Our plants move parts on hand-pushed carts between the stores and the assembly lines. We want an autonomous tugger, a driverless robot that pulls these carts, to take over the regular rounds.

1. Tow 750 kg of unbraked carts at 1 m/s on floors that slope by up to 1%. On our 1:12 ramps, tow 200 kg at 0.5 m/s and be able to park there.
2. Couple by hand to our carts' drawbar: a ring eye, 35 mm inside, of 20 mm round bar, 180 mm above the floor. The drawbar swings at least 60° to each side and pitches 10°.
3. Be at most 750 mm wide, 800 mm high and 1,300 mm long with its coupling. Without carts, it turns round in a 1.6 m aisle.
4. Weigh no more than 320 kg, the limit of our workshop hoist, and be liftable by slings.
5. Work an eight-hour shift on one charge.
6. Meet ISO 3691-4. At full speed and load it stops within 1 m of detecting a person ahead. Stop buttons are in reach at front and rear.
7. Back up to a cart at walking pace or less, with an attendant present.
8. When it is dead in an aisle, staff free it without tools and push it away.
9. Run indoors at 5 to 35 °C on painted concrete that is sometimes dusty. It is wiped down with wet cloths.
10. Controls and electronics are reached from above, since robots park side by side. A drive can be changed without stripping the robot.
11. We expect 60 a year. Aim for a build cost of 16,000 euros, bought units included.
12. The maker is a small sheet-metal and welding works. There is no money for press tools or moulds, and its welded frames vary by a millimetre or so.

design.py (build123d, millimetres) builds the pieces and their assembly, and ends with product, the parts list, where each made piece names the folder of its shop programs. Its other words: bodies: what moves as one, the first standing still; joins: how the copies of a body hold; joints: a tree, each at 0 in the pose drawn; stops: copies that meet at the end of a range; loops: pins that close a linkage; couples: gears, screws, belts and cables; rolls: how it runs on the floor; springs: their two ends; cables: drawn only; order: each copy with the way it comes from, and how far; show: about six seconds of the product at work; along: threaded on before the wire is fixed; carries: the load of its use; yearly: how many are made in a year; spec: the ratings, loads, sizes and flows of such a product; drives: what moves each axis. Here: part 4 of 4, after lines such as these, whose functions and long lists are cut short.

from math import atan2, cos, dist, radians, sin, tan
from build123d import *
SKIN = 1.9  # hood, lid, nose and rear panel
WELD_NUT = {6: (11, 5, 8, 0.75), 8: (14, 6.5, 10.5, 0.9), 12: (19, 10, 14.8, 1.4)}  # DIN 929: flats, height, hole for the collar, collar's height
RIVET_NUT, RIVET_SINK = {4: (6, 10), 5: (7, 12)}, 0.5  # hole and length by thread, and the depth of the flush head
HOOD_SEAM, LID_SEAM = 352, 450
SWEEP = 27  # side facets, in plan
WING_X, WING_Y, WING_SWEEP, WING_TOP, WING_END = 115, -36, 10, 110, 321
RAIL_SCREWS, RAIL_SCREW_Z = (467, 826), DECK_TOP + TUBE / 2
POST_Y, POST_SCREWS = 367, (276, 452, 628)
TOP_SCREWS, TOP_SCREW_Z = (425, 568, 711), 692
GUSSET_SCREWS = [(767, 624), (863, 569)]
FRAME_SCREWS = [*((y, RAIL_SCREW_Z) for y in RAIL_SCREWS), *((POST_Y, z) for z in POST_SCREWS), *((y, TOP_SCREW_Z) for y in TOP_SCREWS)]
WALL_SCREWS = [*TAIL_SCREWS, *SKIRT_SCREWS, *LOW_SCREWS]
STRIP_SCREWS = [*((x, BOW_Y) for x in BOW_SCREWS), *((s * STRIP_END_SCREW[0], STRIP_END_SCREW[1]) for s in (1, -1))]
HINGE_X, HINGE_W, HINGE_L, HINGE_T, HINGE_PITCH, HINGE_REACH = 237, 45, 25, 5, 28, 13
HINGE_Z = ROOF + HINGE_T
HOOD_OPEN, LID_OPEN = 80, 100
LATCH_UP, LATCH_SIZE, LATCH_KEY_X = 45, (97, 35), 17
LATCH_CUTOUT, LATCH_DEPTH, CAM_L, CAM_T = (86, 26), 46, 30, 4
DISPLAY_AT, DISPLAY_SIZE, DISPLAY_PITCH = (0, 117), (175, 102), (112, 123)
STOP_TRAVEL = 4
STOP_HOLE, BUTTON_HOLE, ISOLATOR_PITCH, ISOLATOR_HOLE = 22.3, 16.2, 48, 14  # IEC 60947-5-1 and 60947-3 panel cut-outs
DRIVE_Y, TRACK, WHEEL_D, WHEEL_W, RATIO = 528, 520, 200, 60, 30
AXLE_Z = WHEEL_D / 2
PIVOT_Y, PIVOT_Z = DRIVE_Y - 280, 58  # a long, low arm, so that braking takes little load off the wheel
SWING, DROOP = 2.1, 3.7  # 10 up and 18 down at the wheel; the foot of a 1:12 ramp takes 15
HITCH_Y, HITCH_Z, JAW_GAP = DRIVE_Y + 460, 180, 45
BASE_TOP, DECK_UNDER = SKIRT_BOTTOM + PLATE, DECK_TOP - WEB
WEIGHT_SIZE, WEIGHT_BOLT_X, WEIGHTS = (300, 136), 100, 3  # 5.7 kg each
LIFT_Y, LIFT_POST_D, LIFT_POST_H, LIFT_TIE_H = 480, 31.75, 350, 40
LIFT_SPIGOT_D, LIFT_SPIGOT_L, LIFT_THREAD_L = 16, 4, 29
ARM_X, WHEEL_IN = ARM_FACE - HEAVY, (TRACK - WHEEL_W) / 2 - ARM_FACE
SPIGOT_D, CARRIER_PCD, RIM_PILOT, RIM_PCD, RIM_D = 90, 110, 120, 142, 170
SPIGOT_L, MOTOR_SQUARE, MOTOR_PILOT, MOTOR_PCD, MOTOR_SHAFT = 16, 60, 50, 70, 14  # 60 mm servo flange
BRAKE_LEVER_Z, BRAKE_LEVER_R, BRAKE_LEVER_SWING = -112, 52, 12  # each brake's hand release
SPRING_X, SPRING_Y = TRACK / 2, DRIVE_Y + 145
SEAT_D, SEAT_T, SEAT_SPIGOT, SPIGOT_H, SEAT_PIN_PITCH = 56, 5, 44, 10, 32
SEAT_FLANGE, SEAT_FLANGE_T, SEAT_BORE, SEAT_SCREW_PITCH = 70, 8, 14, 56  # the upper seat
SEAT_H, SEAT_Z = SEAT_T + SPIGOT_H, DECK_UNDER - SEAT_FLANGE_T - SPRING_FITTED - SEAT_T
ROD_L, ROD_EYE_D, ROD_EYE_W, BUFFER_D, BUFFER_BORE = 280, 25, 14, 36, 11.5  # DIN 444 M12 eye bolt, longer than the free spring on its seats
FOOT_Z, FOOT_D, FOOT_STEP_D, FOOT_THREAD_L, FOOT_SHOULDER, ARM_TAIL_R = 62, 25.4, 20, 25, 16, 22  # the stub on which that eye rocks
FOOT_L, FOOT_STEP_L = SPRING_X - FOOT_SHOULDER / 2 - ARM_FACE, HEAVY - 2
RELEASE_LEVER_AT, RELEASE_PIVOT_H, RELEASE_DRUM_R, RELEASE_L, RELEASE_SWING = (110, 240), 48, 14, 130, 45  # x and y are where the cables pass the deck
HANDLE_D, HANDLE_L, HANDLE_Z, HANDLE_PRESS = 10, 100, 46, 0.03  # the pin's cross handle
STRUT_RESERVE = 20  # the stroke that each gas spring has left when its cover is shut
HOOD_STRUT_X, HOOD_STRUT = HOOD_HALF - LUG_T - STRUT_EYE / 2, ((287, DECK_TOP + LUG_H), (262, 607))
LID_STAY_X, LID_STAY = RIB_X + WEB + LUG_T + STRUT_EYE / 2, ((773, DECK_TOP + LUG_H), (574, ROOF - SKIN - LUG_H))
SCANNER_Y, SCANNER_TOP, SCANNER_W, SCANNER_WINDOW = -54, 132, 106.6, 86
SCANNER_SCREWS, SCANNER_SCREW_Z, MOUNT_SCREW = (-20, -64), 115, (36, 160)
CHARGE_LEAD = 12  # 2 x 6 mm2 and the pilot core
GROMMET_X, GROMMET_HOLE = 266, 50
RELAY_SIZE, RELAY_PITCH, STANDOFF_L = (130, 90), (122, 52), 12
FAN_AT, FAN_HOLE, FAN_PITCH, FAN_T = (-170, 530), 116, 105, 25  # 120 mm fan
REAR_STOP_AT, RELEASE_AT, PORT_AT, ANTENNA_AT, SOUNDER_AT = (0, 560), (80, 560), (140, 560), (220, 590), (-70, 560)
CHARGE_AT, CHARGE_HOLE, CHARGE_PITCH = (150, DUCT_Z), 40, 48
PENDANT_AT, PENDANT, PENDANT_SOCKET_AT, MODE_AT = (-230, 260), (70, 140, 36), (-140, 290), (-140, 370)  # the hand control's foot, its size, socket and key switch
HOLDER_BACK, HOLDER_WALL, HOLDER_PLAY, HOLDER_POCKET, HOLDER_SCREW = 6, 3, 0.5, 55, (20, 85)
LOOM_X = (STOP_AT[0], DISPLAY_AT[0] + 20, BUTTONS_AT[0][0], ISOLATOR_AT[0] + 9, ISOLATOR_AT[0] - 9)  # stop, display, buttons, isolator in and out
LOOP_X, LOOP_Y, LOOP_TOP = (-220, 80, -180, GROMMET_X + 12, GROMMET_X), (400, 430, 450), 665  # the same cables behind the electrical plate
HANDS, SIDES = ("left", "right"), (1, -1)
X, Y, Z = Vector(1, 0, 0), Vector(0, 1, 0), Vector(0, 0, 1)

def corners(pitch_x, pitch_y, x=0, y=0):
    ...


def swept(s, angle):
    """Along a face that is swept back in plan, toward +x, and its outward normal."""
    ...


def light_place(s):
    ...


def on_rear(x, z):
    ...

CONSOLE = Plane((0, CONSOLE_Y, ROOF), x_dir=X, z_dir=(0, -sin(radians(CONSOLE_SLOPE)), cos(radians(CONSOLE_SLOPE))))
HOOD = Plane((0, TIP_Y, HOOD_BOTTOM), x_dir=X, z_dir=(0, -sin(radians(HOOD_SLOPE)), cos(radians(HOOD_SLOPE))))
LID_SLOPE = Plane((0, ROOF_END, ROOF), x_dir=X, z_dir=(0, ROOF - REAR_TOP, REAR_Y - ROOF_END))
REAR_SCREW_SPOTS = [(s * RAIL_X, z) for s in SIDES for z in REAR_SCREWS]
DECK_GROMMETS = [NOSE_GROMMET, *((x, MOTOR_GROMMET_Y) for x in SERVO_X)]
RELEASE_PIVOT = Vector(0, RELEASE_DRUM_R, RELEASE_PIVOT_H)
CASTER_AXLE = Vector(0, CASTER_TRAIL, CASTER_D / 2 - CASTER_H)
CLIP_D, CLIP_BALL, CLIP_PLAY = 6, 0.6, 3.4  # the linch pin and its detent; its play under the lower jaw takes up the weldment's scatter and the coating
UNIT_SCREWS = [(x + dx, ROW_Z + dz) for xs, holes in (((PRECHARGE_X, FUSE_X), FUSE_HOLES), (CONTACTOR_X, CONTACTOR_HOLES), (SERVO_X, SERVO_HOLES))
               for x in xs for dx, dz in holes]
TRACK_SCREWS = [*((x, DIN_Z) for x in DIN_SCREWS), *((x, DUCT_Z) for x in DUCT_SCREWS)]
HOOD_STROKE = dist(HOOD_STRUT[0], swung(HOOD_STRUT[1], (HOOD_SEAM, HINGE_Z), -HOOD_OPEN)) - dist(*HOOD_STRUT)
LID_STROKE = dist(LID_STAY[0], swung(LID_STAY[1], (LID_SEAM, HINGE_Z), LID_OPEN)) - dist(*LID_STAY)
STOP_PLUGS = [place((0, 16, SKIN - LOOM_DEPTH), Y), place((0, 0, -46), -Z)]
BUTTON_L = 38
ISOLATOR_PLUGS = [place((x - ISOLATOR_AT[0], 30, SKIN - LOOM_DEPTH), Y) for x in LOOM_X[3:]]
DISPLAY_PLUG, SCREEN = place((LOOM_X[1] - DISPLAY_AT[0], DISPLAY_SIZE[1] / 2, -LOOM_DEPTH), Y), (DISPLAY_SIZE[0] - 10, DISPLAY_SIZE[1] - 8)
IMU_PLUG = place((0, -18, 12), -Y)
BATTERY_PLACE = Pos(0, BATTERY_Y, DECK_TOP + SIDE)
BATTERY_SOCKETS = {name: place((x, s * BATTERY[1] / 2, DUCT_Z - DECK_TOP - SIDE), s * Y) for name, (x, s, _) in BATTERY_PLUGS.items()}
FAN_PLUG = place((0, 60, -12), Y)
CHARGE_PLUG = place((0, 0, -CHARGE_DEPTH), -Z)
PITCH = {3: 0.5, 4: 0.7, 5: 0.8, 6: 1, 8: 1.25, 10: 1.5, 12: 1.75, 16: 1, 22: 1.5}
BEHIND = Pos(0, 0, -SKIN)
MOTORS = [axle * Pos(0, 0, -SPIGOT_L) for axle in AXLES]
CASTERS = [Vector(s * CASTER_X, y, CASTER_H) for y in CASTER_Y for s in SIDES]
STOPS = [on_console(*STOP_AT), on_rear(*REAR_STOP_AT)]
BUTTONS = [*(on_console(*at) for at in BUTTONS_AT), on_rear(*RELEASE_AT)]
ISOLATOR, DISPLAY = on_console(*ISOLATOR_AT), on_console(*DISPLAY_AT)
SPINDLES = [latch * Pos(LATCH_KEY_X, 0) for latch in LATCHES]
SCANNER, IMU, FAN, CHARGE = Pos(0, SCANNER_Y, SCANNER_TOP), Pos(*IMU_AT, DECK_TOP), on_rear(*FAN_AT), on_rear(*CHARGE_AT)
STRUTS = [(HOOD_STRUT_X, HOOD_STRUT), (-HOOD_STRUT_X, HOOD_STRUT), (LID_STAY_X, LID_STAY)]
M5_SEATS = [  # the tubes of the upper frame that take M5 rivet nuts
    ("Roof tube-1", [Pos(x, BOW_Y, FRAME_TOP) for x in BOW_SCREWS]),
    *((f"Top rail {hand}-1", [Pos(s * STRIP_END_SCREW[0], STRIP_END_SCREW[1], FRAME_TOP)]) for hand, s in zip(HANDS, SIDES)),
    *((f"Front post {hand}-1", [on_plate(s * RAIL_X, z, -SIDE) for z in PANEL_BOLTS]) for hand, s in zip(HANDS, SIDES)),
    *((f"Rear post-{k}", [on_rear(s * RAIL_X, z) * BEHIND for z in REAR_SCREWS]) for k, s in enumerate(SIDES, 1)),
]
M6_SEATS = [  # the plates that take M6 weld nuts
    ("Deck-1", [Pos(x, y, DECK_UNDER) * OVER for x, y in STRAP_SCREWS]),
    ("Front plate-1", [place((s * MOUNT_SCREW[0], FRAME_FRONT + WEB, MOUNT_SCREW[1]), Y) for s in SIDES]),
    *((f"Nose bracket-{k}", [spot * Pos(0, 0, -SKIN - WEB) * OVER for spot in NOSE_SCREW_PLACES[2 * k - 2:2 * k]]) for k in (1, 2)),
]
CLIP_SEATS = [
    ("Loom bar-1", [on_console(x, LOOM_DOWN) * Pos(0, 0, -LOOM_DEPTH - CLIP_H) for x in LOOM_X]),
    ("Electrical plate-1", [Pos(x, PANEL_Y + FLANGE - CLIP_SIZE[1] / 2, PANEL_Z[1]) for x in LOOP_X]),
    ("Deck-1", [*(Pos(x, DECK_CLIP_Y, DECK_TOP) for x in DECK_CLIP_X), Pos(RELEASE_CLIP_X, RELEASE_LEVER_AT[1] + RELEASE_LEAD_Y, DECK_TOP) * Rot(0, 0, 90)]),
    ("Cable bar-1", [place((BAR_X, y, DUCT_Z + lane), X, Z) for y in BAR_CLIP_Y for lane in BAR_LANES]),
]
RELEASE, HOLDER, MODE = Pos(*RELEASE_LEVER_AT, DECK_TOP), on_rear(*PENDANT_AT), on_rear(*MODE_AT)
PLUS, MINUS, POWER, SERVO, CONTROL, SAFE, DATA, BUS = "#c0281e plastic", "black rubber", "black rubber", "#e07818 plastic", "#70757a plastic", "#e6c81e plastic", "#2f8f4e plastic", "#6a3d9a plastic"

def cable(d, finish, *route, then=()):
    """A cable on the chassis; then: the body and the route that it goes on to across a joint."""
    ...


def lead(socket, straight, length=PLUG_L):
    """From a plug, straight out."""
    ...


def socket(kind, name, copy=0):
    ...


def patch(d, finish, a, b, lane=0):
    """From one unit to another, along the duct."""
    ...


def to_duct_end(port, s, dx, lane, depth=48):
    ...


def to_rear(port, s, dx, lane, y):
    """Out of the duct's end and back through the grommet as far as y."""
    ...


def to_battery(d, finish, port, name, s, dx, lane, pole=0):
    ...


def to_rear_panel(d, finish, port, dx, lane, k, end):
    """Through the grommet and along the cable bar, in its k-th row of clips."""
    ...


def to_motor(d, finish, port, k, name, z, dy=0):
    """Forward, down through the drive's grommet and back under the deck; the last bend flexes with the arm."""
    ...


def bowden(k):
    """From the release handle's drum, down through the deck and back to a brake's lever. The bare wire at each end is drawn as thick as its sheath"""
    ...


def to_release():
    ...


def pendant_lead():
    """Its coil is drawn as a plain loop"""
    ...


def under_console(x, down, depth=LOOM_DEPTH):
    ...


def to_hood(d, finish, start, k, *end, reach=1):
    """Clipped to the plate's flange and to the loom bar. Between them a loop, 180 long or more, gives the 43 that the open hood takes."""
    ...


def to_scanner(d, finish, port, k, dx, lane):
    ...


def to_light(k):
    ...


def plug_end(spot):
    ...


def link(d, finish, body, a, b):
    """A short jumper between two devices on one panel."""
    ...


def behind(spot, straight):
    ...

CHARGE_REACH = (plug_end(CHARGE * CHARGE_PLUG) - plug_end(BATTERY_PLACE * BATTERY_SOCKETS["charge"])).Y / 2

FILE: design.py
SOUNDER_LEAD, FAN_LEAD_Z = behind(on_rear(*SOUNDER_AT), 20), lead(FAN * BEHIND * FAN_PLUG, 24)[1].Z
cables = [
    to_battery(7, PLUS, ("fuse", "in"), "power", 1, 6, 6, pole=1),
    to_battery(7, MINUS, ("terminals", "minus"), "power", 1, -6, -6, pole=-1),
    to_hood(7, PLUS, to_duct_end(("fuse", "out"), 1, LOOP_X[3] - GROMMET_X, -4, 26), 3, plug_end(ISOLATOR * BEHIND * ISOLATOR_PLUGS[0])),
    to_hood(7, PLUS, to_duct_end(("contactor", "a", 0), 1, LOOP_X[4] - GROMMET_X, 8, 26), 4, plug_end(ISOLATOR * BEHIND * ISOLATOR_PLUGS[1]), reach=2),
    patch(7, PLUS, ("contactor", "b", 0), ("contactor", "b", 1), -4),
    patch(7, PLUS, ("contactor", "a", 1), ("terminals", "plus")),
    patch(4, PLUS, ("contactor", "tap a", 0), ("terminals", "feed")),
    *(patch(4, PLUS, ("precharge", end), ("contactor", f"tap {end}", 1), lane) for end, lane in (("a", -24), ("b", -18))),
    *(patch(8, POWER, ("terminals", hand), ("servo", "supply", k)) for k, hand in enumerate(HANDS)),
    patch(5, POWER, ("terminals", "converter"), ("converter", "in"), 16),
    cable(CHARGE_LEAD, POWER, *lead(BATTERY_PLACE * BATTERY_SOCKETS["charge"], CHARGE_REACH), *lead(CHARGE * CHARGE_PLUG, CHARGE_REACH)[::-1]),
    patch(5, POWER, ("converter", "out"), ("relay", "in")),
    *(patch(5, CONTROL, ("relay", name), (name, "supply")) for name in ("computer", "switch", "safety")),
    *(patch(4, CONTROL, ("relay", "drives"), ("servo", "logic", k), -8 - 6 * k) for k in range(2)),
    *(patch(4, SAFE, ("safety", f"coil {k + 1}"), ("contactor", "coil", k)) for k in range(2)),
    *(patch(5, SAFE, ("safety", hand), ("servo", "safety", k)) for k, hand in enumerate(HANDS)),
    patch(4, CONTROL, ("safety", "computer"), ("computer", "safety"), 20),
    patch(5, BUS, ("computer", "can"), ("servo", "can in", 0)),
    patch(5, BUS, ("servo", "can out", 0), ("servo", "can in", 1), -18),
    to_battery(5, BUS, ("servo", "can out", 1), "can", -1, -11, 0),
    patch(5, DATA, ("computer", "net"), ("switch", "computer"), 18),
    patch(5, DATA, ("radio", "net"), ("switch", "radio"), 14),
    *(to_motor(8, SERVO, ("servo", "motor", k), k, "power", 180) for k in range(2)),
    *(to_motor(5, DATA, ("servo", "encoder", k), k, "encoder", 168) for k in range(2)),
    *(to_motor(4, CONTROL, ("relay", f"brake {k + 1}"), k, "brake", 196, 9 * SIDES[k]) for k in range(2)),
    to_scanner(5, SAFE, ("safety", "scanner"), 0, 0, -10), to_scanner(5, DATA, ("switch", "scanner"), 1, 8, -18),
    *(to_light(k) for k in range(2)),
    to_hood(5, SAFE, [plug_end(socket("safety", "stop"))], 0, plug_end(STOPS[0] * BEHIND * STOP_PLUGS[0])),
    to_hood(6, CONTROL, [plug_end(socket("computer", "display"))], 1, plug_end(DISPLAY * DISPLAY_PLUG)),
    to_hood(5, CONTROL, [plug_end(socket("safety", "buttons"))], 2, under_console(LOOM_X[2], 47), under_console(LOOM_X[2], 80, BUTTON_L + 22),
            *behind(BUTTONS[2], 22)[::-1], reach=2),
    *(link(2, CONTROL, "hood", behind(a, 14), behind(b, 14)) for a, b in zip(BUTTONS, BUTTONS[1:3])),
    cable(4, CONTROL, *to_rear(("computer", "imu"), -1, -5, -12, lead(IMU * IMU_PLUG, 24)[1].Y - 4), *lead(IMU * IMU_PLUG, 24)[::-1]),
    to_rear_panel(5, SAFE, ("safety", "rear"), 10, 4, 2, lead(STOPS[1] * BEHIND * STOP_PLUGS[1], 40)),
    link(3, SAFE, "chassis", lead(STOPS[1] * BEHIND * STOP_PLUGS[1], 18), behind(BUTTONS[3], 40)),
    to_rear_panel(5, DATA, ("switch", "service"), 2, 12, 4, behind(on_rear(*PORT_AT), 80)),
    to_rear_panel(4, POWER, ("radio", "antenna"), -7, 10, 3, behind(on_rear(*ANTENNA_AT), 95)),
    to_rear_panel(5, CONTROL, ("relay", "rear"), 7, -9, 1, [*lead(FAN * BEHIND * FAN_PLUG, 22), lead(FAN * BEHIND * FAN_PLUG, 22)[1] - Y * 60]),
    link(3, CONTROL, "chassis", [*lead(FAN * BEHIND * FAN_PLUG, 24), SOUNDER_LEAD[1] + Z * (FAN_LEAD_Z - SOUNDER_AT[1])], SOUNDER_LEAD),
    to_rear_panel(6, SAFE, ("safety", "pendant"), 0, -2, 0, behind(on_rear(*PENDANT_SOCKET_AT), 60)),
    link(3, SAFE, "chassis", behind(on_rear(*PENDANT_SOCKET_AT), 18), behind(MODE, 18)),
    pendant_lead(), to_release(), bowden(0), bowden(1),
]


# ================================================================ Product
def n(piece, first=1, last=None):
    """Names of copies first to last."""
    return [f"{piece}-{k}" for k in range(first, (last or first) + 1)]


def nth(piece, k, each=1):
    """Names of the k-th set of so many copies, counted from 1."""
    return n(piece, (k - 1) * each + 1, k * each)


def ones(*pieces, k=1):
    return [f"{piece}-{k}" for piece in pieces]


def thread(male, d, start, end):
    return {"male": male, "d": d, "pitch": PITCH[d], "from": list(start), "to": list(end)}


def tapped(d, spots, top, bottom):
    return [thread(False, d, (x, y, top), (x, y, bottom)) for x, y in spots]


def circle(pcd, count, start=0):
    return [(pcd / 2 * cos(radians(start + k * 360 / count)), pcd / 2 * sin(radians(start + k * 360 / count))) for k in range(count)]


def made(material, finish, *names):
    return {name: {"folder": name.lower().replace(" ", "_"), "material": material, "finish": finish} for name in names}


def bought(name, finish, grams, *threads, **more):
    return {"bought": name, "finish": finish, "grams": grams, **({"threads": list(threads)} if threads else {}), **more}


def put(names, way=Z, travel=60):
    return {"put": [names] if isinstance(names, str) else names, "from": list(way), "travel": travel}


def group(name, *steps):
    return {"group": name, "steps": list(steps)}


def first(names):
    return {"put": [names] if isinstance(names, str) else names}


def joined(kind, piece, *others):
    return [[piece, other, kind] for other in others]


def seated(kind, piece, seats):
    """Joins the copies of a piece, in their order, to what they sit on."""
    return [[holder, f"{piece}-{k}", kind] for k, holder in enumerate((holder for holder, spots in seats for _ in spots), 1)]


def hinge(name, on, moves, at, axis, span=None, **more):
    return {"name": name, "type": "hinge", "on": on, "moves": moves, "at": list(at), "axis": list(axis), **({"range": span} if span else {}), **more}


def slide(name, on, moves, at, axis, span, **more):
    return {**hinge(name, on, moves, at, axis, span, **more), "type": "slide"}


BLACK, GREY, ZINC = "#3b3d3e paint", "#74777a paint", "zinc steel"
DARK, RED, YELLOW, LIGHT_GREY = "#2c2d2e plastic", "#d01f2e plastic", "#e6d81e plastic", "#b9bcbf plastic"
MOTOR = "brushless servo motor 48 V 400 W 3000 rpm 1.27 Nm, 60 flange, with 24 V brake 1.5 Nm with hand release, and safety encoder 4096"
GEARBOX = "planetary hub gearbox 30:1, 120 Nm, with angular contact bearings 71914 and lip seal"
WHEEL, CASTER = "drive wheel 200 x 60, polyurethane tyre on aluminium rim", "swivel caster 100 mm polyurethane, 250 kg, plate 105 x 85"
HINGE, LATCH_UNIT = "die-cast zinc hinge 45 x 50, black", "keyed lift-and-turn compression latch"  # hood and lid are keyed alike
STOP_UNIT = "emergency stop switch operator 40 mm, latching, twist to release"
RELEASE_UNIT = "spring-return hand lever for two Bowden cables, with 24 V position switch"
PENDANT_UNIT = "hand-held pendant 24 V with joystick, three-position enabling switch, stop button and coiled lead"
MODE_UNIT = "key switch M22, 24 V 3 A, two positions with detent, two channels"
GAS_SPRING, STAY = (f"gas spring 8/18, {newtons} N, stroke {stroke + STRUT_RESERVE:.0f}, extended length {dist(*eyes) + stroke:.0f}, with eyes"
                    for newtons, stroke, eyes in ((180, HOOD_STROKE, HOOD_STRUT), (100, LID_STROKE, LID_STAY)))
# Every screw of the drives, arms, casters, weights, hitch, frame and struts is fitted with medium threadlocker, for which there is no join
SCREWS = {
    "ISO4762 M3x6": ["Board screw"], "ISO4762 M4x8": ["Sensor screw", "Unit screw", "Keeper screw", "Release screw"], "ISO4762 M4x10": ["Isolator screw"],
    "ISO4762 M5x10": ["Scanner screw"],
    "ISO4762 M5x20": ["Motor screw"], "ISO4762 M6x12": ["Seat screw"], "ISO4762 M6x14": ["Bracket screw"], "ISO4762 M6x16": ["Strap screw"],
    "ISO4762 M8x12": ["Caster screw"], "ISO4762 M8x14": ["Frame screw"],
    "ISO4762 M8x16": ["Pivot screw"], "ISO4762 M8x25": ["Gearbox screw"], "ISO4762 M8x50": ["Rim screw"], "ISO4762 M8x70": ["Weight screw"],
    "ISO4762 M12x30": ["Hitch screw"],
    "ISO7380 M4x8": ["Track screw", "Socket screw", "Guard screw", "Holder screw"], "ISO7380 M4x10": ["Cam screw"], "ISO7380 M4x20": ["Fan screw"],
    "ISO7380 M5x16": ["Plate screw"],
    "ISO4035 M12": ["Lock nut"], "ISO7040 M12": ["Droop nut"], "ISO10511 M3": ["Light nut"],
    "CLINCH M4": ["Plate nut", "Holder nut"], "CLINCH M5": ["Clinch nut"], f"STANDOFF M3x{STANDOFF_L}": ["Standoff"],
}
OUTSIDE_SCREWS = {"ISO7380 M4x8": ["Rear foot screw"], "ISO7380 M5x8": ["Display screw"], "ISO7380 M5x16": ["Strip screw", "Rear screw"],
                  "ISO7380 M6x12": ["Nose screw"], "ISO10642 M5x10": ["Hinge screw"]}

pieces = {
    **made("mild steel S235", GREY, "Base plate", "Cross plate", "Front plate", "Rear plate", "Web", "Caster shelf", "Side wall", "Deck", "Skirt lug",
           "Nose bracket", "Strut lug", "Lifting post", "Lifting tie"),
    **made("mild steel S235", GREY, "Lower rail left", "Lower rail right", "Top rail left", "Top rail right", "Front post left", "Front post right", "Rear post",
           "Roof tube", "Rear tube", "Gusset", "Cable bar"),
    **made("mild steel S235", GREY, "Traction weight", "Scanner bracket", "Battery tray", "Battery strap"),
    **made("mild steel S235", ZINC, "Arm plate", "Arm boss", "Arm foot", "Lower seat", "Upper seat", "Latch keeper"),
    **made("mild steel S235", BLACK, "Hitch plate", "Hitch jaw", "Cross strip", "Hood lap", "Lid lap", "Lid rib", "Lid brace", "Loom bar"),
    **made("steel DC01", BLACK, "Front skirt", "Nose band", "Nose brow", "Hood", "Console", "Cheek", "Lid", "Rear panel", "Rear skirt", "Side skirt left",
           "Side skirt right", "Side panel left", "Side panel right"),
    **made("steel C45", "steel", "Pivot pin"),
    **made("steel C45", ZINC, "Hitch pin"),
    **made("spring steel", "blackened steel", "Spring"),
    **made("galvanised steel DX51D", ZINC, "Electrical plate"),
    **made("foam", "black foam", "Hood seal", "Lid seal", "Seam seal", "Battery pad"),
    **made("acrylic", "#f4f4ff plastic", "Light lens"),
    **made("FR4", "green", "Relay board"),
    **made("FR4", "white", "Light board"),
    **{name: {"bought": size} for size, names in SCREWS.items() for name in names},
    **{name: {"bought": size, "finish": "stainless steel"} for size, names in OUTSIDE_SCREWS.items() for name in names},
    "Side screw": {"bought": "ISO10642 M4x8", "finish": "blackened steel"},
    "Panel screw": {"bought": "ISO10642 M4x12", "finish": "blackened steel"},
    **{name: bought(f"weld nut DIN 929 M{d}", "steel", grams, *tapped(d, [(0, 0)], WELD_NUT[d][1], -WELD_NUT[d][3]), material="mild steel S235")
       for name, d, grams in (("Weld nut M6", 6, 3), ("Deck weld nut", 8, 6), ("Hitch weld nut", 12, 16))},
    "Lifting eye": bought("lifting eye bolt DIN 580 M12, 340 kg", ZINC, 180, thread(True, 12, (0, 0, 0), (0, 0, -20.5))),
    **{f"Rivet nut M{d}": bought(f"countersunk rivet nut M{d}", ZINC, d - 3, *tapped(d, [(0, 0)], -d, -length), material="mild steel S235")
       for d, (_, length) in RIVET_NUT.items()},
    "Spring rod": bought(f"eye bolt DIN 444 LB M12x{ROD_L}", ZINC, 250, thread(True, 12, (0, 0, ROD_EYE_D / 2 + 1), (0, 0, ROD_L))),
    "Foot screw": bought("shoulder screw ISO 7379 12x16 M10", "blackened steel", 38, thread(True, 10, (0, 0, 0), (0, 0, -16))),
    "Hitch handle": {"bought": f"ISO2338 {HANDLE_D}x{HANDLE_L}", "finish": "stainless steel"},
    "Panel nut": bought("panel nut M16x1", ZINC, 3, *tapped(16, [(0, 0)], 3, 0)),
    "Port nut": bought("panel nut M22x1.5", ZINC, 6, *tapped(22, [(0, 0)], 4, 0)),
    "Pivot washer": bought("wide washer ISO 7093 M8", ZINC, 6),
    "Weight washer": bought("clamping washer DIN 6340 M8", ZINC, 11),
    "Cable clip": bought("self-adhesive cable tie mount with tie", "black plastic", 1, material="PA6"),
    "Strut screw": bought("shoulder screw ISO 7379 8x10 M6", "blackened steel", 11, thread(True, 6, (0, 0, 0), (0, 0, -11))),
    "Light stud": bought("weld stud ISO 13918 M3x16", "steel", 1, thread(True, 3, (0, 0, 1.5), (0, 0, 16)), material="mild steel S235"),
    "Light spacer": bought("nylon spacer 3.2 x 7 x 6", "white plastic", 0.2, material="PA6"),
    "Linch pin": bought("ball detent pin 6 mm with ring", ZINC, 15),
    "Pivot bush": bought("flanged sintered bronze bush ISO 2795 20x24x20", "bronze", 21, material="sintered bronze"),
    "Bump stop": bought("rubber spring tube 36 x 11.5, cut to length", "black rubber", 85, material="rubber"),
    "Plate grommet": bought("rubber grommet for a 50 hole", "black rubber", 8, material="rubber"),
    "Deck grommet": bought("rubber grommet for a 40 hole", "black rubber", 7, material="rubber"),
    "Motor stator": bought(MOTOR, "black paint", 1100),
    "Motor rotor": bought(MOTOR, "steel", 450),
    "Motor brake": bought(MOTOR, "aluminium", 450),
    "Brake lever": bought(MOTOR, ZINC, 30),
    "Motor encoder": bought(MOTOR, DARK, 120),
    "Release base": bought(RELEASE_UNIT, ZINC, 220),
    "Release handle": bought(RELEASE_UNIT, RED, 110),

    "Gearbox carrier": bought(GEARBOX, "blackened steel", 2900, *tapped(8, circle(CARRIER_PCD, 6, 30), 0, 12),
                              *tapped(5, circle(MOTOR_PCD, 4, 45), -SPIGOT_L, 15 - SPIGOT_L)),
    "Gearbox hub": bought(GEARBOX, "blackened steel", 2800, *tapped(8, circle(RIM_PCD, 8), WHEEL_IN + 12, WHEEL_IN)),
    "Gearbox sun": bought(GEARBOX, "steel", 160),
    "Hub bearing": bought(GEARBOX, "steel", 340),
    "Hub seal": bought(GEARBOX, "black rubber", 30),
    "Wheel rim": bought(WHEEL, "black paint", 1450),
    "Tyre": bought(WHEEL, "#d9601e plastic", 620),
    "Caster plate": bought(CASTER, ZINC, 450),
    "Caster fork": bought(CASTER, ZINC, 500),
    "Caster wheel": bought(CASTER, "#d9601e plastic", 450),
    "Hinge fixed leaf": bought(HINGE, "#4a4c4e paint", 40),
    "Hinge moving leaf": bought(HINGE, "#4a4c4e paint", 32),
    "Latch housing": bought(LATCH_UNIT, "#434546 plastic", 90, thread(True, 16, (LATCH_KEY_X, 0, -18), (LATCH_KEY_X, 0, 4 - LATCH_DEPTH))),
    "Latch handle": bought(LATCH_UNIT, "#4a4c4e paint", 60, *tapped(4, [(0, 0)], 0.3 - LATCH_DEPTH - CAM_T, 12 - LATCH_DEPTH)),
    "Latch lock": bought(LATCH_UNIT, "chrome", 8),
    "Latch cam": bought("latch cam 30 mm", ZINC, 19),
    "Latch clamp": bought("mounting clamp of the latch", ZINC, 33),
    "Gas spring tube": bought(GAS_SPRING, "black paint", 190),
    "Gas spring rod": bought(GAS_SPRING, "chrome", 105),
    "Lid stay tube": bought(STAY, "black paint", 240),
    "Lid stay rod": bought(STAY, "chrome", 115),
    "Stop collar": bought(STOP_UNIT, RED, 14, thread(True, 22, (0, 0, 0), (0, 0, -16))),
    "Stop button": bought(STOP_UNIT, RED, 16),
    "Stop disc": bought("emergency stop legend disc 60 mm", YELLOW, 3),
    "Stop contacts": bought("contact block 2 NC 24 V 3 A with fixing ring", DARK, 40, *tapped(22, [(0, 0)], 0, -18)),
    "Push button": bought("stainless push button 16 mm 24 V 2 A", "stainless steel", 18, thread(True, 16, (0, 0, 0), (0, 0, -24))),
    "Isolator plate": bought("isolator operator 66 mm, red on yellow, with 90 degree detent", YELLOW, 35,
                             *tapped(4, corners(ISOLATOR_PITCH, ISOLATOR_PITCH), 0, 5.5)),
    "Isolator knob": bought("isolator operator 66 mm, red on yellow, with 90 degree detent", RED, 35),
    "Isolator contacts": bought("load-break switch 63 A 60 V DC", LIGHT_GREY, 190),
    "Display": bought("7 inch touch display 24 V 6 W", DARK, 520, *tapped(5, corners(*DISPLAY_PITCH), -SKIN, -SKIN - 7)),
    "Display glass": bought("7 inch touch display 24 V 6 W", "#16181b plastic", 58),
    "Scanner body": bought("safety laser scanner 275 degrees, 24 V 4 W", YELLOW, 520,
                           *(thread(False, 5, (s * SCANNER_W / 2, y - SCANNER_Y, SCANNER_SCREW_Z - SCANNER_TOP),
                                    (s * (SCANNER_W / 2 - 9), y - SCANNER_Y, SCANNER_SCREW_Z - SCANNER_TOP)) for s in SIDES for y in SCANNER_SCREWS)),
    "Scanner window": bought("safety laser scanner 275 degrees, 24 V 4 W", "#3a3040 plastic", 150),
    "Inertial sensor": bought("inertial sensor, USB 5 V 0.5 W", "#d9731e paint", 55),
    "Battery": bought("LiFePO4 battery 48 V 100 Ah, 60 A, with BMS protection, thermistors, polarised 120 A connector, fused charge port and CAN", "#27496d paint", 45000),
    "Main fuse": bought("fuse holder with fuse 50 A 80 V DC", DARK, 110),
    "Contactor": bought("contactor 80 A 60 V DC, coil 24 V 4 W, with mirror contact", DARK, 350),
    "Precharge resistor": bought("precharge resistor 47 ohm 100 W in an aluminium case", "aluminium", 120),
    "Servo drive": bought("servo drive 48 V 15 A, 30 A peak, 24 V logic supply, CANopen, with STO and SS1", "aluminium", 400),
    "Power terminals": bought("terminal blocks 16 mm2 76 A with fuse terminals 2 x 20 A and 6 A", LIGHT_GREY, 220),
    "Converter": bought("DC/DC converter 48 V to 24 V 200 W with reverse polarity protection", "aluminium", 650),
    "Computer": bought("fanless vehicle computer 24 V 30 W with CAN and digital outputs", "black paint", 1100),
    "Radio": bought("WLAN client, PoE 5 W", LIGHT_GREY, 260),
    "Network switch": bought("Ethernet switch, 4 ports with PoE, 24 V 4 W", "#3a6ea5 plastic", 330),
    "Safety controller": bought("safety controller with speed monitor 24 V 6 W", YELLOW, 520),
    "DIN rail": bought("DIN rail EN 60715 35 x 7.5", ZINC, 170),
    "Cable duct": bought("slotted cable duct 60 x 60", LIGHT_GREY, 190, material="PVC"),
    "Duct cover": bought("cover of the cable duct", LIGHT_GREY, 90, material="PVC"),
    "Fan": bought("fan 120 mm 24 V 4 W with threaded inserts", DARK, 160, *tapped(4, corners(FAN_PITCH, FAN_PITCH), 0, -FAN_T)),
    "Fan filter": bought("fan filter with grille 120 mm", DARK, 60),
    "Finger guard": bought("finger guard 120 mm", DARK, 20),
    "Charge socket": bought("charge socket 60 V 30 A with pilot contact", DARK, 120, *tapped(4, corners(CHARGE_PITCH, CHARGE_PITCH), -SKIN, -SKIN - 7)),
    "Network port": bought("RJ45 panel socket M22", DARK, 20, thread(True, 22, (0, 0, 0), (0, 0, -22))),
    "Sounder": bought("panel sounder M22, 24 V 0.5 W, 95 dB at 1 m", DARK, 35, thread(True, 22, (0, 0, 0), (0, 0, -22))),
    "Antenna": bought("WLAN puck antenna", DARK, 70, thread(True, 16, (0, 0, 0), (0, 0, -16))),
    "Mode switch": bought(MODE_UNIT, DARK, 45, thread(True, 22, (0, 0, 0), (0, 0, -22))),
    "Mode key": bought(MODE_UNIT, "chrome", 25),
    "Pendant socket": bought("panel socket M22, 12 poles, 24 V 2 A, with angled plug", DARK, 60, thread(True, 22, (0, 0, 0), (0, 0, -22))),
    "Pendant holder": bought("wall holder of the pendant", DARK, 90, material="PA6"),
    "Pendant": bought(PENDANT_UNIT, YELLOW, 380),
    "Pendant stop": bought(PENDANT_UNIT, RED, 15),
}

pieces["Arm foot"]["threads"] = tapped(10, [(0, 0)], FOOT_L, FOOT_L - FOOT_THREAD_L + 5)
pieces["Lifting post"]["threads"] = tapped(12, [(0, 0)], LIFT_POST_H, LIFT_POST_H - LIFT_THREAD_L + 5)
pieces["Upper seat"]["threads"] = tapped(6, [(0, s * SEAT_SCREW_PITCH / 2) for s in SIDES], 0, SEAT_FLANGE_T)

STRUT_NAMES = [("left gas spring", "Gas spring", 1, "hood", HOOD_STROKE), ("right gas spring", "Gas spring", 2, "hood", HOOD_STROKE),
               ("lid stay", "Lid stay", 1, "lid", LID_STROKE)]
bodies = {
    "chassis": ["Base plate-1"],
    "hood": [*ones("Hood", "Console", "Display", "Display glass", "Stop disc", "Stop collar", "Stop contacts", "Isolator plate", "Isolator contacts",
                   "Latch housing", "Latch clamp"), *n("Cheek", 1, 2), "Loom bar-1", *n("Cable clip", 1, 5), *n("Display screw", 1, 4),
             *n("Push button", 1, 3), *n("Panel nut", 1, 3), "Panel nut-6", *n("Isolator screw", 1, 4), *n("Strut lug", 4, 5), *n("Strut screw", 4, 5),
             *n("Hinge moving leaf", 1, 2), *n("Hinge screw", 9, 12), *n("Clinch nut", 9, 12)],
    "lid": ["Lid-1", "Lid brace-1", *n("Lid rib", 1, 2), "Strut lug-6", "Strut screw-6", *n("Hinge moving leaf", 3, 4),
            *n("Hinge screw", 13, 16), *n("Clinch nut", 13, 16), *ones("Latch housing", "Latch clamp", k=2), "Panel nut-7"],
    **{name: ones("Latch handle", "Latch lock", "Latch cam", "Cam screw", k=k) for k, name in enumerate(("latch", "lid latch"), 1)},
    "isolator": ["Isolator knob-1"],
    "front stop": ["Stop button-1"],
    "rear stop": ["Stop button-2"],
    "mode key": ["Mode key-1"],
    "release handle": ["Release handle-1"],
    "hitch pin": ones("Hitch pin", "Hitch handle", "Linch pin"),
}
joints = [
    # A latch's handle also lifts before it turns
    *(hinge(name, on, name, spindle.position, Plane(spindle).z_dir, [-90, 0], holds_by=ones("Latch housing", "Latch handle", k=k))
      for k, (name, on, spindle) in enumerate(zip(("latch", "lid latch"), ("hood", "lid"), SPINDLES), 1)),
    hinge("hood", "chassis", "hood", (HINGE_X, HOOD_SEAM, HINGE_Z), -X, [0, HOOD_OPEN], after={"latch": -90}, holds_by=ones("Gas spring tube", "Gas spring rod")),
    hinge("lid", "chassis", "lid", (HINGE_X, LID_SEAM, HINGE_Z), X, [0, LID_OPEN], after={"lid latch": -90}, holds_by=ones("Lid stay tube", "Lid stay rod")),
    hinge("isolator", "hood", "isolator", ISOLATOR.position, CONSOLE.z_dir, [0, 90], holds_by=ones("Isolator plate", "Isolator knob")),
    # A stop button is turned to release it
    *(slide(name, on, name, STOPS[k - 1].position, Plane(STOPS[k - 1]).z_dir, [-STOP_TRAVEL, 0], holds_by=ones("Stop collar", "Stop button", k=k))
      for k, (name, on) in enumerate((("front stop", "hood"), ("rear stop", "chassis")), 1)),
    hinge("mode key", "chassis", "mode key", MODE.position, Y, [0, 90], holds_by=ones("Mode switch", "Mode key")),
    hinge("release handle", "chassis", "release handle", RELEASE.position + RELEASE_PIVOT, -X, [0, RELEASE_SWING], holds_by=ones("Release base", "Release handle")),
    # The hitch pin lies on its collar and lifts as far as the linch pin lets it. It comes right out once that is pulled
    {**hinge("hitch pin", "chassis", "hitch pin", (0, HITCH_Y, HITCH_Z), Z, {"slide": [0, CLIP_PLAY]}, holds_by="hand"), "type": "turn-slide"},
]
stops = [
    {"joint": "hood", "at": HOOD_OPEN, "between": ones("Gas spring tube", "Gas spring rod")},
    {"joint": "lid", "at": LID_OPEN, "between": ones("Lid stay tube", "Lid stay rod")},
]
loops, couples, springs, drives, wheels = [], [], [], [], []

# Chassis, upper frame, arms and hitch are MIG welded, hood, lid and nose TIG welded. Weld nuts are projection welded, studs by capacitor discharge.
# The laps are welded under the cross strip in stitches 10 long every 80, and sealed to it before it is coated.
joins = [
    *joined("weld", "Base plate-1", *n("Cross plate", 1, 2), *n("Web", 1, 2), *n("Skirt lug", 1, 2), *ones("Front plate", "Rear plate")),
    *joined("weld", "Deck-1", *n("Side wall", 1, 2), *n("Cross plate", 1, 2), *n("Web", 1, 2), *ones("Front plate", "Rear plate"),
            *n("Strut lug", 1, 3), *n("Deck weld nut", 1, 8), *n("Lifting post", 1, 2)),
    *joined("weld", "Lifting tie-1", *n("Lifting post", 1, 2)),
    *joined("weld", "Cross strip-1", *ones("Hood lap", "Lid lap")), ["Hood lap-1", "Seam seal-1", "glue"], ["Lid lap-1", "Seam seal-2", "glue"],
    *joined("press", "Rear panel-1", *n("Holder nut", 1, 2)), ["Pendant-1", "Pendant holder-1", "rests"],
    *joined("weld", "Caster shelf-1", "Cross plate-1", "Front plate-1"), *joined("weld", "Caster shelf-2", "Cross plate-2", "Rear plate-1"),
    *joined("weld", "Front plate-1", *n("Nose bracket", 1, 2)), *joined("weld", "Rear plate-1", *n("Hitch weld nut", 1, 4)),
    *joined("weld", "Hitch plate-1", *n("Hitch jaw", 1, 2)),
    *joined("weld", "Hood-1", "Console-1", *n("Cheek", 1, 2)), *joined("weld", "Console-1", *n("Cheek", 1, 2)),
    *joined("weld", "Lid-1", "Strut lug-6", *n("Lid rib", 1, 2)),
    *joined("weld", "Nose brow-1", "Nose band-1", *n("Light stud", 1, 4)), ["Nose brow-1", "Hood seal-1", "glue"],
    *joined("press", "Cross strip-1", *n("Clinch nut", 1, 8)), *joined("press", "Console-1", *n("Clinch nut", 9, 12)),
    *joined("press", "Lid-1", *n("Clinch nut", 13, 16)),
    *joined("press", "Electrical plate-1", *n("Standoff", 1, 4), *n("Plate nut", 1, len(UNIT_SCREWS + TRACK_SCREWS))),
    *joined("snap", "Electrical plate-1", *n("Plate grommet", 1, 2)), *joined("snap", "Deck-1", *n("Deck grommet", 1, len(DECK_GROMMETS))),
    *joined("snap", "DIN rail-1", *ones("Power terminals", "Converter", "Computer", "Radio", "Network switch", "Safety controller")),
    ["Cable duct-1", "Duct cover-1", "snap"],
    ["Hitch pin-1", "Linch pin-1", "snap"], ["Hitch pin-1", "Hitch handle-1", "press"],
    *seated("crimp", "Rivet nut M5", M5_SEATS), *seated("weld", "Weld nut M6", M6_SEATS), *seated("glue", "Cable clip", CLIP_SEATS),
    *joined("weld", "Cable bar-1", "Front post right-1", "Rear post-2"), *joined("weld", "Loom bar-1", *n("Cheek", 1, 2)),
    *joined("weld", "Lid brace-1", "Lid-1", *n("Lid rib", 1, 2)), ["Lid rib-1", "Strut lug-6", "weld"], *joined("glue", "Battery strap-1", *n("Battery pad", 1, 2)),
]

for k, (hand, s) in enumerate(zip(HANDS, SIDES), 1):
    arm, wheel, rotor, axle = f"{hand} arm", f"{hand} wheel", f"{hand} rotor", (s * TRACK / 2, DRIVE_Y, AXLE_Z)
    rod, lever = f"{hand} spring rod", f"{hand} brake lever"
    bodies[arm] = [*ones("Arm plate", "Arm boss", "Arm foot", "Foot screw", "Gearbox carrier", "Hub seal", "Motor stator", "Motor brake", "Motor encoder", k=k),
                   *nth("Pivot bush", k, 2), *nth("Hub bearing", k, 2), *nth("Gearbox screw", k, 6), *nth("Motor screw", k, 4)]
    bodies[rod] = ones("Spring rod", "Lock nut", "Lower seat", "Bump stop", "Droop nut", k=k)
    bodies[wheel] = [*ones("Gearbox hub", "Wheel rim", "Tyre", k=k), *nth("Rim screw", k, 8)]
    bodies[rotor], bodies[lever] = ones("Motor rotor", "Gearbox sun", k=k), [f"Brake lever-{k}"]
    joints += [hinge(arm, "chassis", arm, (s * TRACK / 2, PIVOT_Y, PIVOT_Z), X, [-DROOP, SWING]), hinge(wheel, arm, wheel, axle, X),
               hinge(rotor, arm, rotor, axle, X), hinge(rod, arm, rod, (s * SPRING_X, SPRING_Y, FOOT_Z), X),
               hinge(lever, arm, lever, (MOTORS[k - 1] * Pos(0, 0, BRAKE_LEVER_Z)).position, X, [0, BRAKE_LEVER_SWING])]
    loops.append({"between": [rod, "chassis"], "type": "slot", "at": [s * SPRING_X, SPRING_Y, DECK_UNDER - SEAT_FLANGE_T / 2], "axis": list(X), "along": list(Z)})
    # At +SWING the rubber buffer first touches, and it gives from there
    stops += [{"joint": arm, "at": SWING, "between": ones("Bump stop", "Upper seat", k=k)},
              {"joint": arm, "at": -DROOP, "between": ones("Droop nut", "Upper seat", k=k)}]
    couples.append({"follows": rotor, "drive": wheel, "ratio": -RATIO, "between": ones("Gearbox sun", "Gearbox hub", k=k), "unit": True})
    couples.append({"follows": lever, "drive": "release handle", "ratio": BRAKE_LEVER_SWING / RELEASE_SWING, "cable": True})
    springs.append({"copy": f"Spring-{k}", "from": [rod, [s * SPRING_X, SPRING_Y, SEAT_Z + SEAT_T]],
                    "to": ["chassis", [s * SPRING_X, SPRING_Y, DECK_UNDER - SEAT_FLANGE_T]]})
    drives.append({"joint": wheel, "by": ones("Motor stator", "Motor rotor", k=k), "rated": 34, "peak": 68, "speed": 600,
                   "brake": True})  # 1.27 Nm x 30 x 0.9, at 3000 rpm; the servo drive gives twice the current for the peak
    wheels.append([wheel, f"Tyre-{k}"])
    rail, post, top = f"Lower rail {hand}-1", f"Front post {hand}-1", f"Top rail {hand}-1"
    joins += [
        *joined("weld", f"Side wall-{k}", "Base plate-1", *n("Cross plate", 1, 2), *n("Caster shelf", 1, 2),
                *ones("Front plate", "Rear plate")), *joined("weld", f"Web-{k}", *n("Cross plate", 1, 2)),
        *joined("weld", rail, post, f"Rear post-{k}"), *joined("weld", top, post, f"Gusset-{k}", "Roof tube-1"),
        *joined("weld", f"Gusset-{k}", f"Rear post-{k}", "Rear tube-1"),
        *([holder, name, "crimp"] for holder, name in zip([rail] * len(RAIL_SCREWS) + [post] * len(POST_SCREWS) + [top] * len(TOP_SCREWS),
                                                          nth("Rivet nut M4", k, len(FRAME_SCREWS)))),
        *joined("weld", f"Arm plate-{k}", *ones("Arm boss", "Arm foot", k=k)), *joined("press", f"Arm boss-{k}", *nth("Pivot bush", k, 2)),
        [f"Spring rod-{k}", f"Bump stop-{k}", "press"],
        [f"Cheek-{k}", f"Strut lug-{k + 3}", "weld"], [top, f"Lid seal-{k}", "glue"],
    ]

CASTER_NAMES = [f"{end} {hand}" for end in ("front", "rear") for hand in HANDS]
for k, (name, at) in enumerate(zip(CASTER_NAMES, CASTERS), 1):
    bodies[f"{name} swivel"], bodies[f"{name} caster"] = [f"Caster fork-{k}"], [f"Caster wheel-{k}"]
    joints += [hinge(f"{name} swivel", "chassis", f"{name} swivel", at, Z), hinge(f"{name} caster", f"{name} swivel", f"{name} caster", at + CASTER_AXLE, X)]
    wheels.append([f"{name} caster", f"Caster wheel-{k}"])

for (name, piece, k, cover, stroke), (x, eyes) in zip(STRUT_NAMES, STRUTS):
    low, high = (Vector(x, *eye) for eye in eyes)
    bodies[f"{name} rod"], bodies[f"{name} tube"] = [f"{piece} rod-{k}"], [f"{piece} tube-{k}"]
    joints += [hinge(f"{name} eye", "chassis", f"{name} rod", low, X),
               slide(name, f"{name} rod", f"{name} tube", high, (high - low).normalized(), [0, stroke])]
    loops.append({"between": [f"{name} tube", cover], "at": list(high), "axis": list(X)})


def drive_steps(k, s):
    out = s * X
    return [
        group(f"drive {k}", first(f"Arm plate-{k}"), put(ones("Arm boss", "Arm foot", k=k), out),
              put(f"Pivot bush-{2 * k - 1}", -out), put(f"Pivot bush-{2 * k}", out),
              put([*ones("Gearbox carrier", "Gearbox sun", "Gearbox hub", "Hub seal", k=k), *nth("Hub bearing", k, 2)], out), put(nth("Gearbox screw", k, 6), -out),
              put(ones("Motor stator", "Motor rotor", "Motor brake", "Brake lever", "Motor encoder", k=k), -out), put(nth("Motor screw", k, 4), -out, 170),
              put(ones("Wheel rim", "Tyre", k=k), out, 80), put(nth("Rim screw", k, 8), out),
              group(f"strut {k}", first(f"Spring rod-{k}"),
                    *(put(name, Z, ROD_L) for name in ones("Lock nut", "Lower seat", "Bump stop", "Spring", "Upper seat", "Droop nut", k=k))),
              put(f"@strut {k}", out), put(f"Foot screw-{k}", out)),
        put(f"@drive {k}", -Z, 340), put(nth("Seat screw", k, 2)), put(f"Pivot pin-{k}", out, 150),
        *({"put": [name], "path": [list(-out * 60), [0, 0, -120]]} for name in ones("Pivot washer", "Pivot screw", k=k)),
    ]


def side_steps(k, s):
    return [
        put(f"Side wall-{k}", s * X),
        group(f"nose bracket {k}", first(f"Nose bracket-{k}"), put(nth("Weld nut M6", k + 3, 2), -swept(s, SWEEP)[1], 7)), put(f"@nose bracket {k}", -Y, 120),
    ]


def light_steps(k, s):
    back = -Plane(light_place(s)).z_dir
    return [put(names, back, 30) for names in (f"Light lens-{k}", nth("Light spacer", k, 2), f"Light board-{k}", nth("Light nut", k, 2))]


UP, OUT, OFF_LID = CONSOLE.z_dir, HOOD.z_dir, LID_SLOPE.z_dir
SIDE_SCREWS = len(WALL_SCREWS + GUSSET_SCREWS)
# Each weldment is coated before anything is screwed, pressed or glued to it. The chassis is hoisted onto trestles, and drives and casters go in from below.
# Each motor's shaft slides into the sun's sleeve with anti-fretting paste. Its key drives, and the motor's four screws keep it in.
# On the bench the droop nut draws each spring together on its own rod, and is set there for good. With the wheel off the floor it holds the spring,
# and it passes the deck's hole, so a drive goes in and comes out as one unit that bears no load, by two seat screws and its pivot pin.
order = [
    first("Base plate-1"), put(n("Cross plate", 1, 2)), put(n("Web", 1, 2), Z, 200), put("Caster shelf-1", -Y, 200), put("Caster shelf-2", Y, 200),
    group("front plate", first("Front plate-1"), put(n("Weld nut M6", 5, 6), Y)), put("@front plate", -Y, 130),
    group("rear plate", first("Rear plate-1"), put(n("Hitch weld nut", 1, 4), -Y)), put("@rear plate", Y),
    *(step for k, s in enumerate(SIDES, 1) for step in side_steps(k, s)), put(n("Skirt lug", 1, 2), -Y, 120),
    group("deck", first("Deck-1"), put(n("Deck weld nut", 1, 8) + n("Weld nut M6", 1, 4), -Z), put(n("Strut lug", 1, 3))), put("@deck"),
    put(n("Lifting post", 1, 2)), put("Lifting tie-1", Y), put(n("Lifting eye", 1, 2)),
    *drive_steps(1, 1), *drive_steps(2, -1),
    *(put(ones("Caster plate", "Caster fork", "Caster wheel", k=k), -Z, 140) for k in range(1, 5)), put(n("Caster screw", 1, 16), -Z, 130),
    *(put(name, Z, 220) for name in n("Traction weight", 1, WEIGHTS)), put(n("Weight washer", 1, 2), Z, 140), put(n("Weight screw", 1, 2), Z, 210),
    group("hitch", first("Hitch plate-1"), put(n("Hitch jaw", 1, 2), Y)), put("@hitch", Y), put(n("Hitch screw", 1, 4), Y, 130),
    group("upper frame", first(ones("Lower rail left", "Lower rail right")), put(ones("Front post left", "Front post right") + n("Rear post", 1, 2)),
          put(ones("Top rail left", "Top rail right")), put("Roof tube-1"), put("Cable bar-1", X),
          *(put(f"Gusset-{k}", s * X) for k, s in enumerate(SIDES, 1)), put("Rear tube-1"),
          *(put(nth("Rivet nut M4", k, len(FRAME_SCREWS)), s * X) for k, s in enumerate(SIDES, 1)),
          put(n("Rivet nut M5", 1, 5) + n("Lid seal", 1, 2)), put(n("Rivet nut M5", 6, 9), -Y), put(n("Rivet nut M5", 10, 15), Y)),
    put("@upper frame", Z, 420), put(n("Frame screw", 1, 8)), put(n("Cable clip", 11, 15)), put(n("Cable clip", 16, 25), X),
    put("Inertial sensor-1"), put(n("Sensor screw", 1, 2)), put(n("Deck grommet", 1, len(DECK_GROMMETS))),
    put("Latch keeper-1"), put(n("Keeper screw", 1, 2)),
    put("Battery tray-1", Z, 520), put("Battery-1", Z, 520),
    group("strap", first("Battery strap-1"), put(n("Battery pad", 1, 2), -Z)), put("@strap", Z, 520), put(n("Strap screw", 1, 4)),
    group("electrics", first("Electrical plate-1"), put(n("Standoff", 1, 4) + n("Plate nut", 1, len(UNIT_SCREWS + TRACK_SCREWS)), Y), put(n("Cable clip", 6, 10)),
          put(n("Plate grommet", 1, 2) + ones("DIN rail", "Cable duct"), -Y), put(n("Track screw", 1, len(TRACK_SCREWS)), -Y, 80),
          put(ones("Main fuse", "Precharge resistor", "Relay board") + n("Contactor", 1, 2) + n("Servo drive", 1, 2), -Y, 80),
          put(n("Unit screw", 1, len(UNIT_SCREWS)) + n("Board screw", 1, 4), -Y, 80),
          put(ones("Power terminals", "Converter", "Computer", "Radio", "Network switch", "Safety controller", "Duct cover"), -Y, 80)),
    {"put": ["@electrics"], "path": [[0, -24, 0], [0, 0, 520]]}, put(n("Plate screw", 1, 4), -Y),
    put(ones("Release base", "Release handle")), put(n("Release screw", 1, 2)),
    group("scanner", first("Scanner bracket-1"), put(ones("Scanner body", "Scanner window"), -Y, 110), put(n("Scanner screw", 1, 2), X),
          put(n("Scanner screw", 3, 4), -X)), put("@scanner", -Y, 130), put(n("Bracket screw", 1, 2), -Y, 130),
    put("Front skirt-1", -Y, 130), *(put(nth("Nose screw", k, 2), swept(s, WING_SWEEP)[1]) for k, s in enumerate(SIDES, 1)),
    group("nose", first("Nose brow-1"), put("Nose band-1", -Z), *(put(nth("Light stud", k, 2), -Plane(light_place(s)).z_dir, 30) for k, s in enumerate(SIDES, 1)),
          *light_steps(1, 1), *light_steps(2, -1), put("Hood seal-1")),
    put("@nose", -Y, 160), *(put(nth("Nose screw", k, 2), swept(s, SWEEP)[1]) for k, s in enumerate(SIDES, 3)),
    group("cross strip", first("Cross strip-1"), put(ones("Hood lap", "Lid lap"), -Z), put(n("Clinch nut", 1, 8), -Z)), put("@cross strip"),
    put(n("Strip screw", 1, len(STRIP_SCREWS))), put(n("Seam seal", 1, 2)),
    group("hood", first("Hood-1"), put("Console-1", UP),
          *(step for k, s in enumerate(SIDES, 1)
            for step in (group(f"cheek {k}", first(f"Cheek-{k}"), put(f"Strut lug-{k + 3}", -s * X)), put(f"@cheek {k}", s * X))),
          put("Loom bar-1", -UP), put(n("Cable clip", 1, 5), -CONSOLE.y_dir, 30), put(n("Clinch nut", 9, 12), -Z, 20), put(ones("Display", "Display glass"), -UP),
          put(["Stop disc-1", *n("Push button", 1, 3), *n("Display screw", 1, 4)], UP), put(ones("Stop collar", "Stop button"), UP),
          put(ones("Isolator plate", "Isolator knob"), UP),
          put(["Stop contacts-1", *n("Panel nut", 1, 3)], -UP), put("Isolator contacts-1", -UP), put(n("Isolator screw", 1, 4), -UP, 80),
          put(ones("Latch housing", "Latch handle", "Latch lock"), OUT, 70),
          *(put(name, -OUT) for name in ("Latch clamp-1", "Panel nut-6", "Latch cam-1", "Cam screw-1")),
          *(step for k, s in enumerate(SIDES, 1)
            for step in (put(ones("Gas spring tube", "Gas spring rod", k=k), -s * X, 30), put(f"Strut screw-{k + 3}", -s * X, 30)))),
    {"put": ["@hood"], "path": [list(HOOD.y_dir * 24), [0, 0, 520]]},
    group("lid", first("Lid-1"), put(n("Lid rib", 1, 2), -Z), put(["Lid brace-1", "Strut lug-6", *n("Clinch nut", 13, 16)], -Z),
          put(ones("Lid stay tube", "Lid stay rod"), X, 30), put("Strut screw-6", X, 30),
          put(ones("Latch housing", "Latch handle", "Latch lock", k=2), OFF_LID, 70), put("Latch clamp-2", -OFF_LID), put("Panel nut-7", -OFF_LID)),
    put("@lid", Z, 520),
    *(put(ones("Hinge fixed leaf", "Hinge moving leaf", k=k)) for k in range(1, 5)), put(n("Hinge screw", 1, 16)),
    put(["Strut screw-1", "Strut screw-3"], X), put("Strut screw-2", -X), put("Latch cam-2", -OFF_LID), put("Cam screw-2", -OFF_LID),
    group("rear panel", first("Rear panel-1"), put(n("Holder nut", 1, 2), -Y), put(ones("Fan", "Charge socket"), -Y),
          put(["Stop disc-2", "Push button-4", *ones("Fan filter", "Network port", "Sounder", "Antenna", "Pendant socket", "Pendant holder")], Y),
          put(ones("Mode switch", "Mode key"), Y),
          put([*ones("Stop collar", "Stop button", k=2), *n("Fan screw", 1, 4), *n("Socket screw", 1, 4), *n("Holder screw", 1, 2)], Y),
          put(["Stop contacts-2", "Finger guard-1", *n("Port nut", 1, 4), *n("Panel nut", 4, 5)], -Y), put(n("Guard screw", 1, 4), -Y)),
    put("@rear panel", Y, 160), put(n("Rear screw", 1, len(REAR_SCREW_SPOTS)) + n("Rear foot screw", 1, 2), Y),
    put("Rear skirt-1", Y, 230), *(step for k, (hand, s) in enumerate(zip(HANDS, SIDES), 1)
                                   for step in (put(ones(f"Side skirt {hand}", f"Side panel {hand}"), s * X),
                                                put(nth("Side screw", k, SIDE_SCREWS) + nth("Panel screw", k, len(FRAME_SCREWS)), s * X))),
    group("hitch pin", first("Hitch pin-1"), put("Hitch handle-1", X, 110)), put("@hitch pin", Z, 110), put("Linch pin-1", X),
    {"put": ones("Pendant", "Pendant stop"), "path": [[0, 0, HOLDER_POCKET + 3], [0, 80, 0]]},
]


def swivels(front, rear):
    return {f"{name} swivel": front if name.startswith("front") else rear for name in CASTER_NAMES}


# Duty: 750 kg of carts on floors that slope by 1% at most; on a 1:12 ramp, 200 kg at 0.5 m/s.
# Grip: each tyre bears 1050 N, together 78% of the robot's 275 kg, and loses 0.21 of its braking force. Both brake with 950 N at a friction of 0.5
#   and 775 N at 0.4. With 1.5% rolling resistance the protective stop takes 567 N, a friction of 0.29, and 667 N or 0.34 down the 1% slope. In a bend it
#   takes 0.24 with the drawbar at 70 degrees, and straight down the ramp 650 N or 0.33. Parked there, the train pulls with 390 N, and the brakes hold 900.
#   All four casters stay loaded in these stops, and up to the 1200 N to which the drives limit the forward pull.
TOWING_PULL = 680  # both drives at their rated torque: 1025 kg with the carts, at 0.3 m/s2 and 3% rolling resistance, take 609 N
product = {
    "name": "Autonomous tugger",
    "yearly": 60,
    "pieces": pieces, "bodies": bodies, "joins": joins, "joints": joints, "stops": stops, "loops": loops, "couples": couples, "springs": springs,
    "drives": drives, "cables": cables, "order": order,
    "rolls": {"along": list(-Y), "wheels": wheels},
    "carries": [{"on": ["Hitch pin-1"], "newtons": TOWING_PULL, "way": list(Y)}],
    "show": [
        {"light": True, "move": {"roll": 600}, "seconds": 1.3},
        {"move": {"roll": 1100, "left arm": SWING, **swivels(30, -20)}, "seconds": 0.8},
        {"move": {"roll": 1600, "left arm": 0, "right arm": SWING, **swivels(-30, 20)}, "seconds": 0.8},
        {"move": {"roll": 2100, "right arm": 0, **swivels(0, 0)}, "seconds": 1.2},
        {"move": {"front stop": -STOP_TRAVEL, "isolator": 90, "latch": -90, "lid latch": -90}, "seconds": 0.6},
        {"move": {"hood": HOOD_OPEN, "lid": LID_OPEN}, "seconds": 1.4},
        {"move": {"release handle": RELEASE_SWING}, "seconds": 0.5},
    ],
    "spec": {"grams": 250000, "volts": 48, "watts": 1000, "run_hours": 8},
}
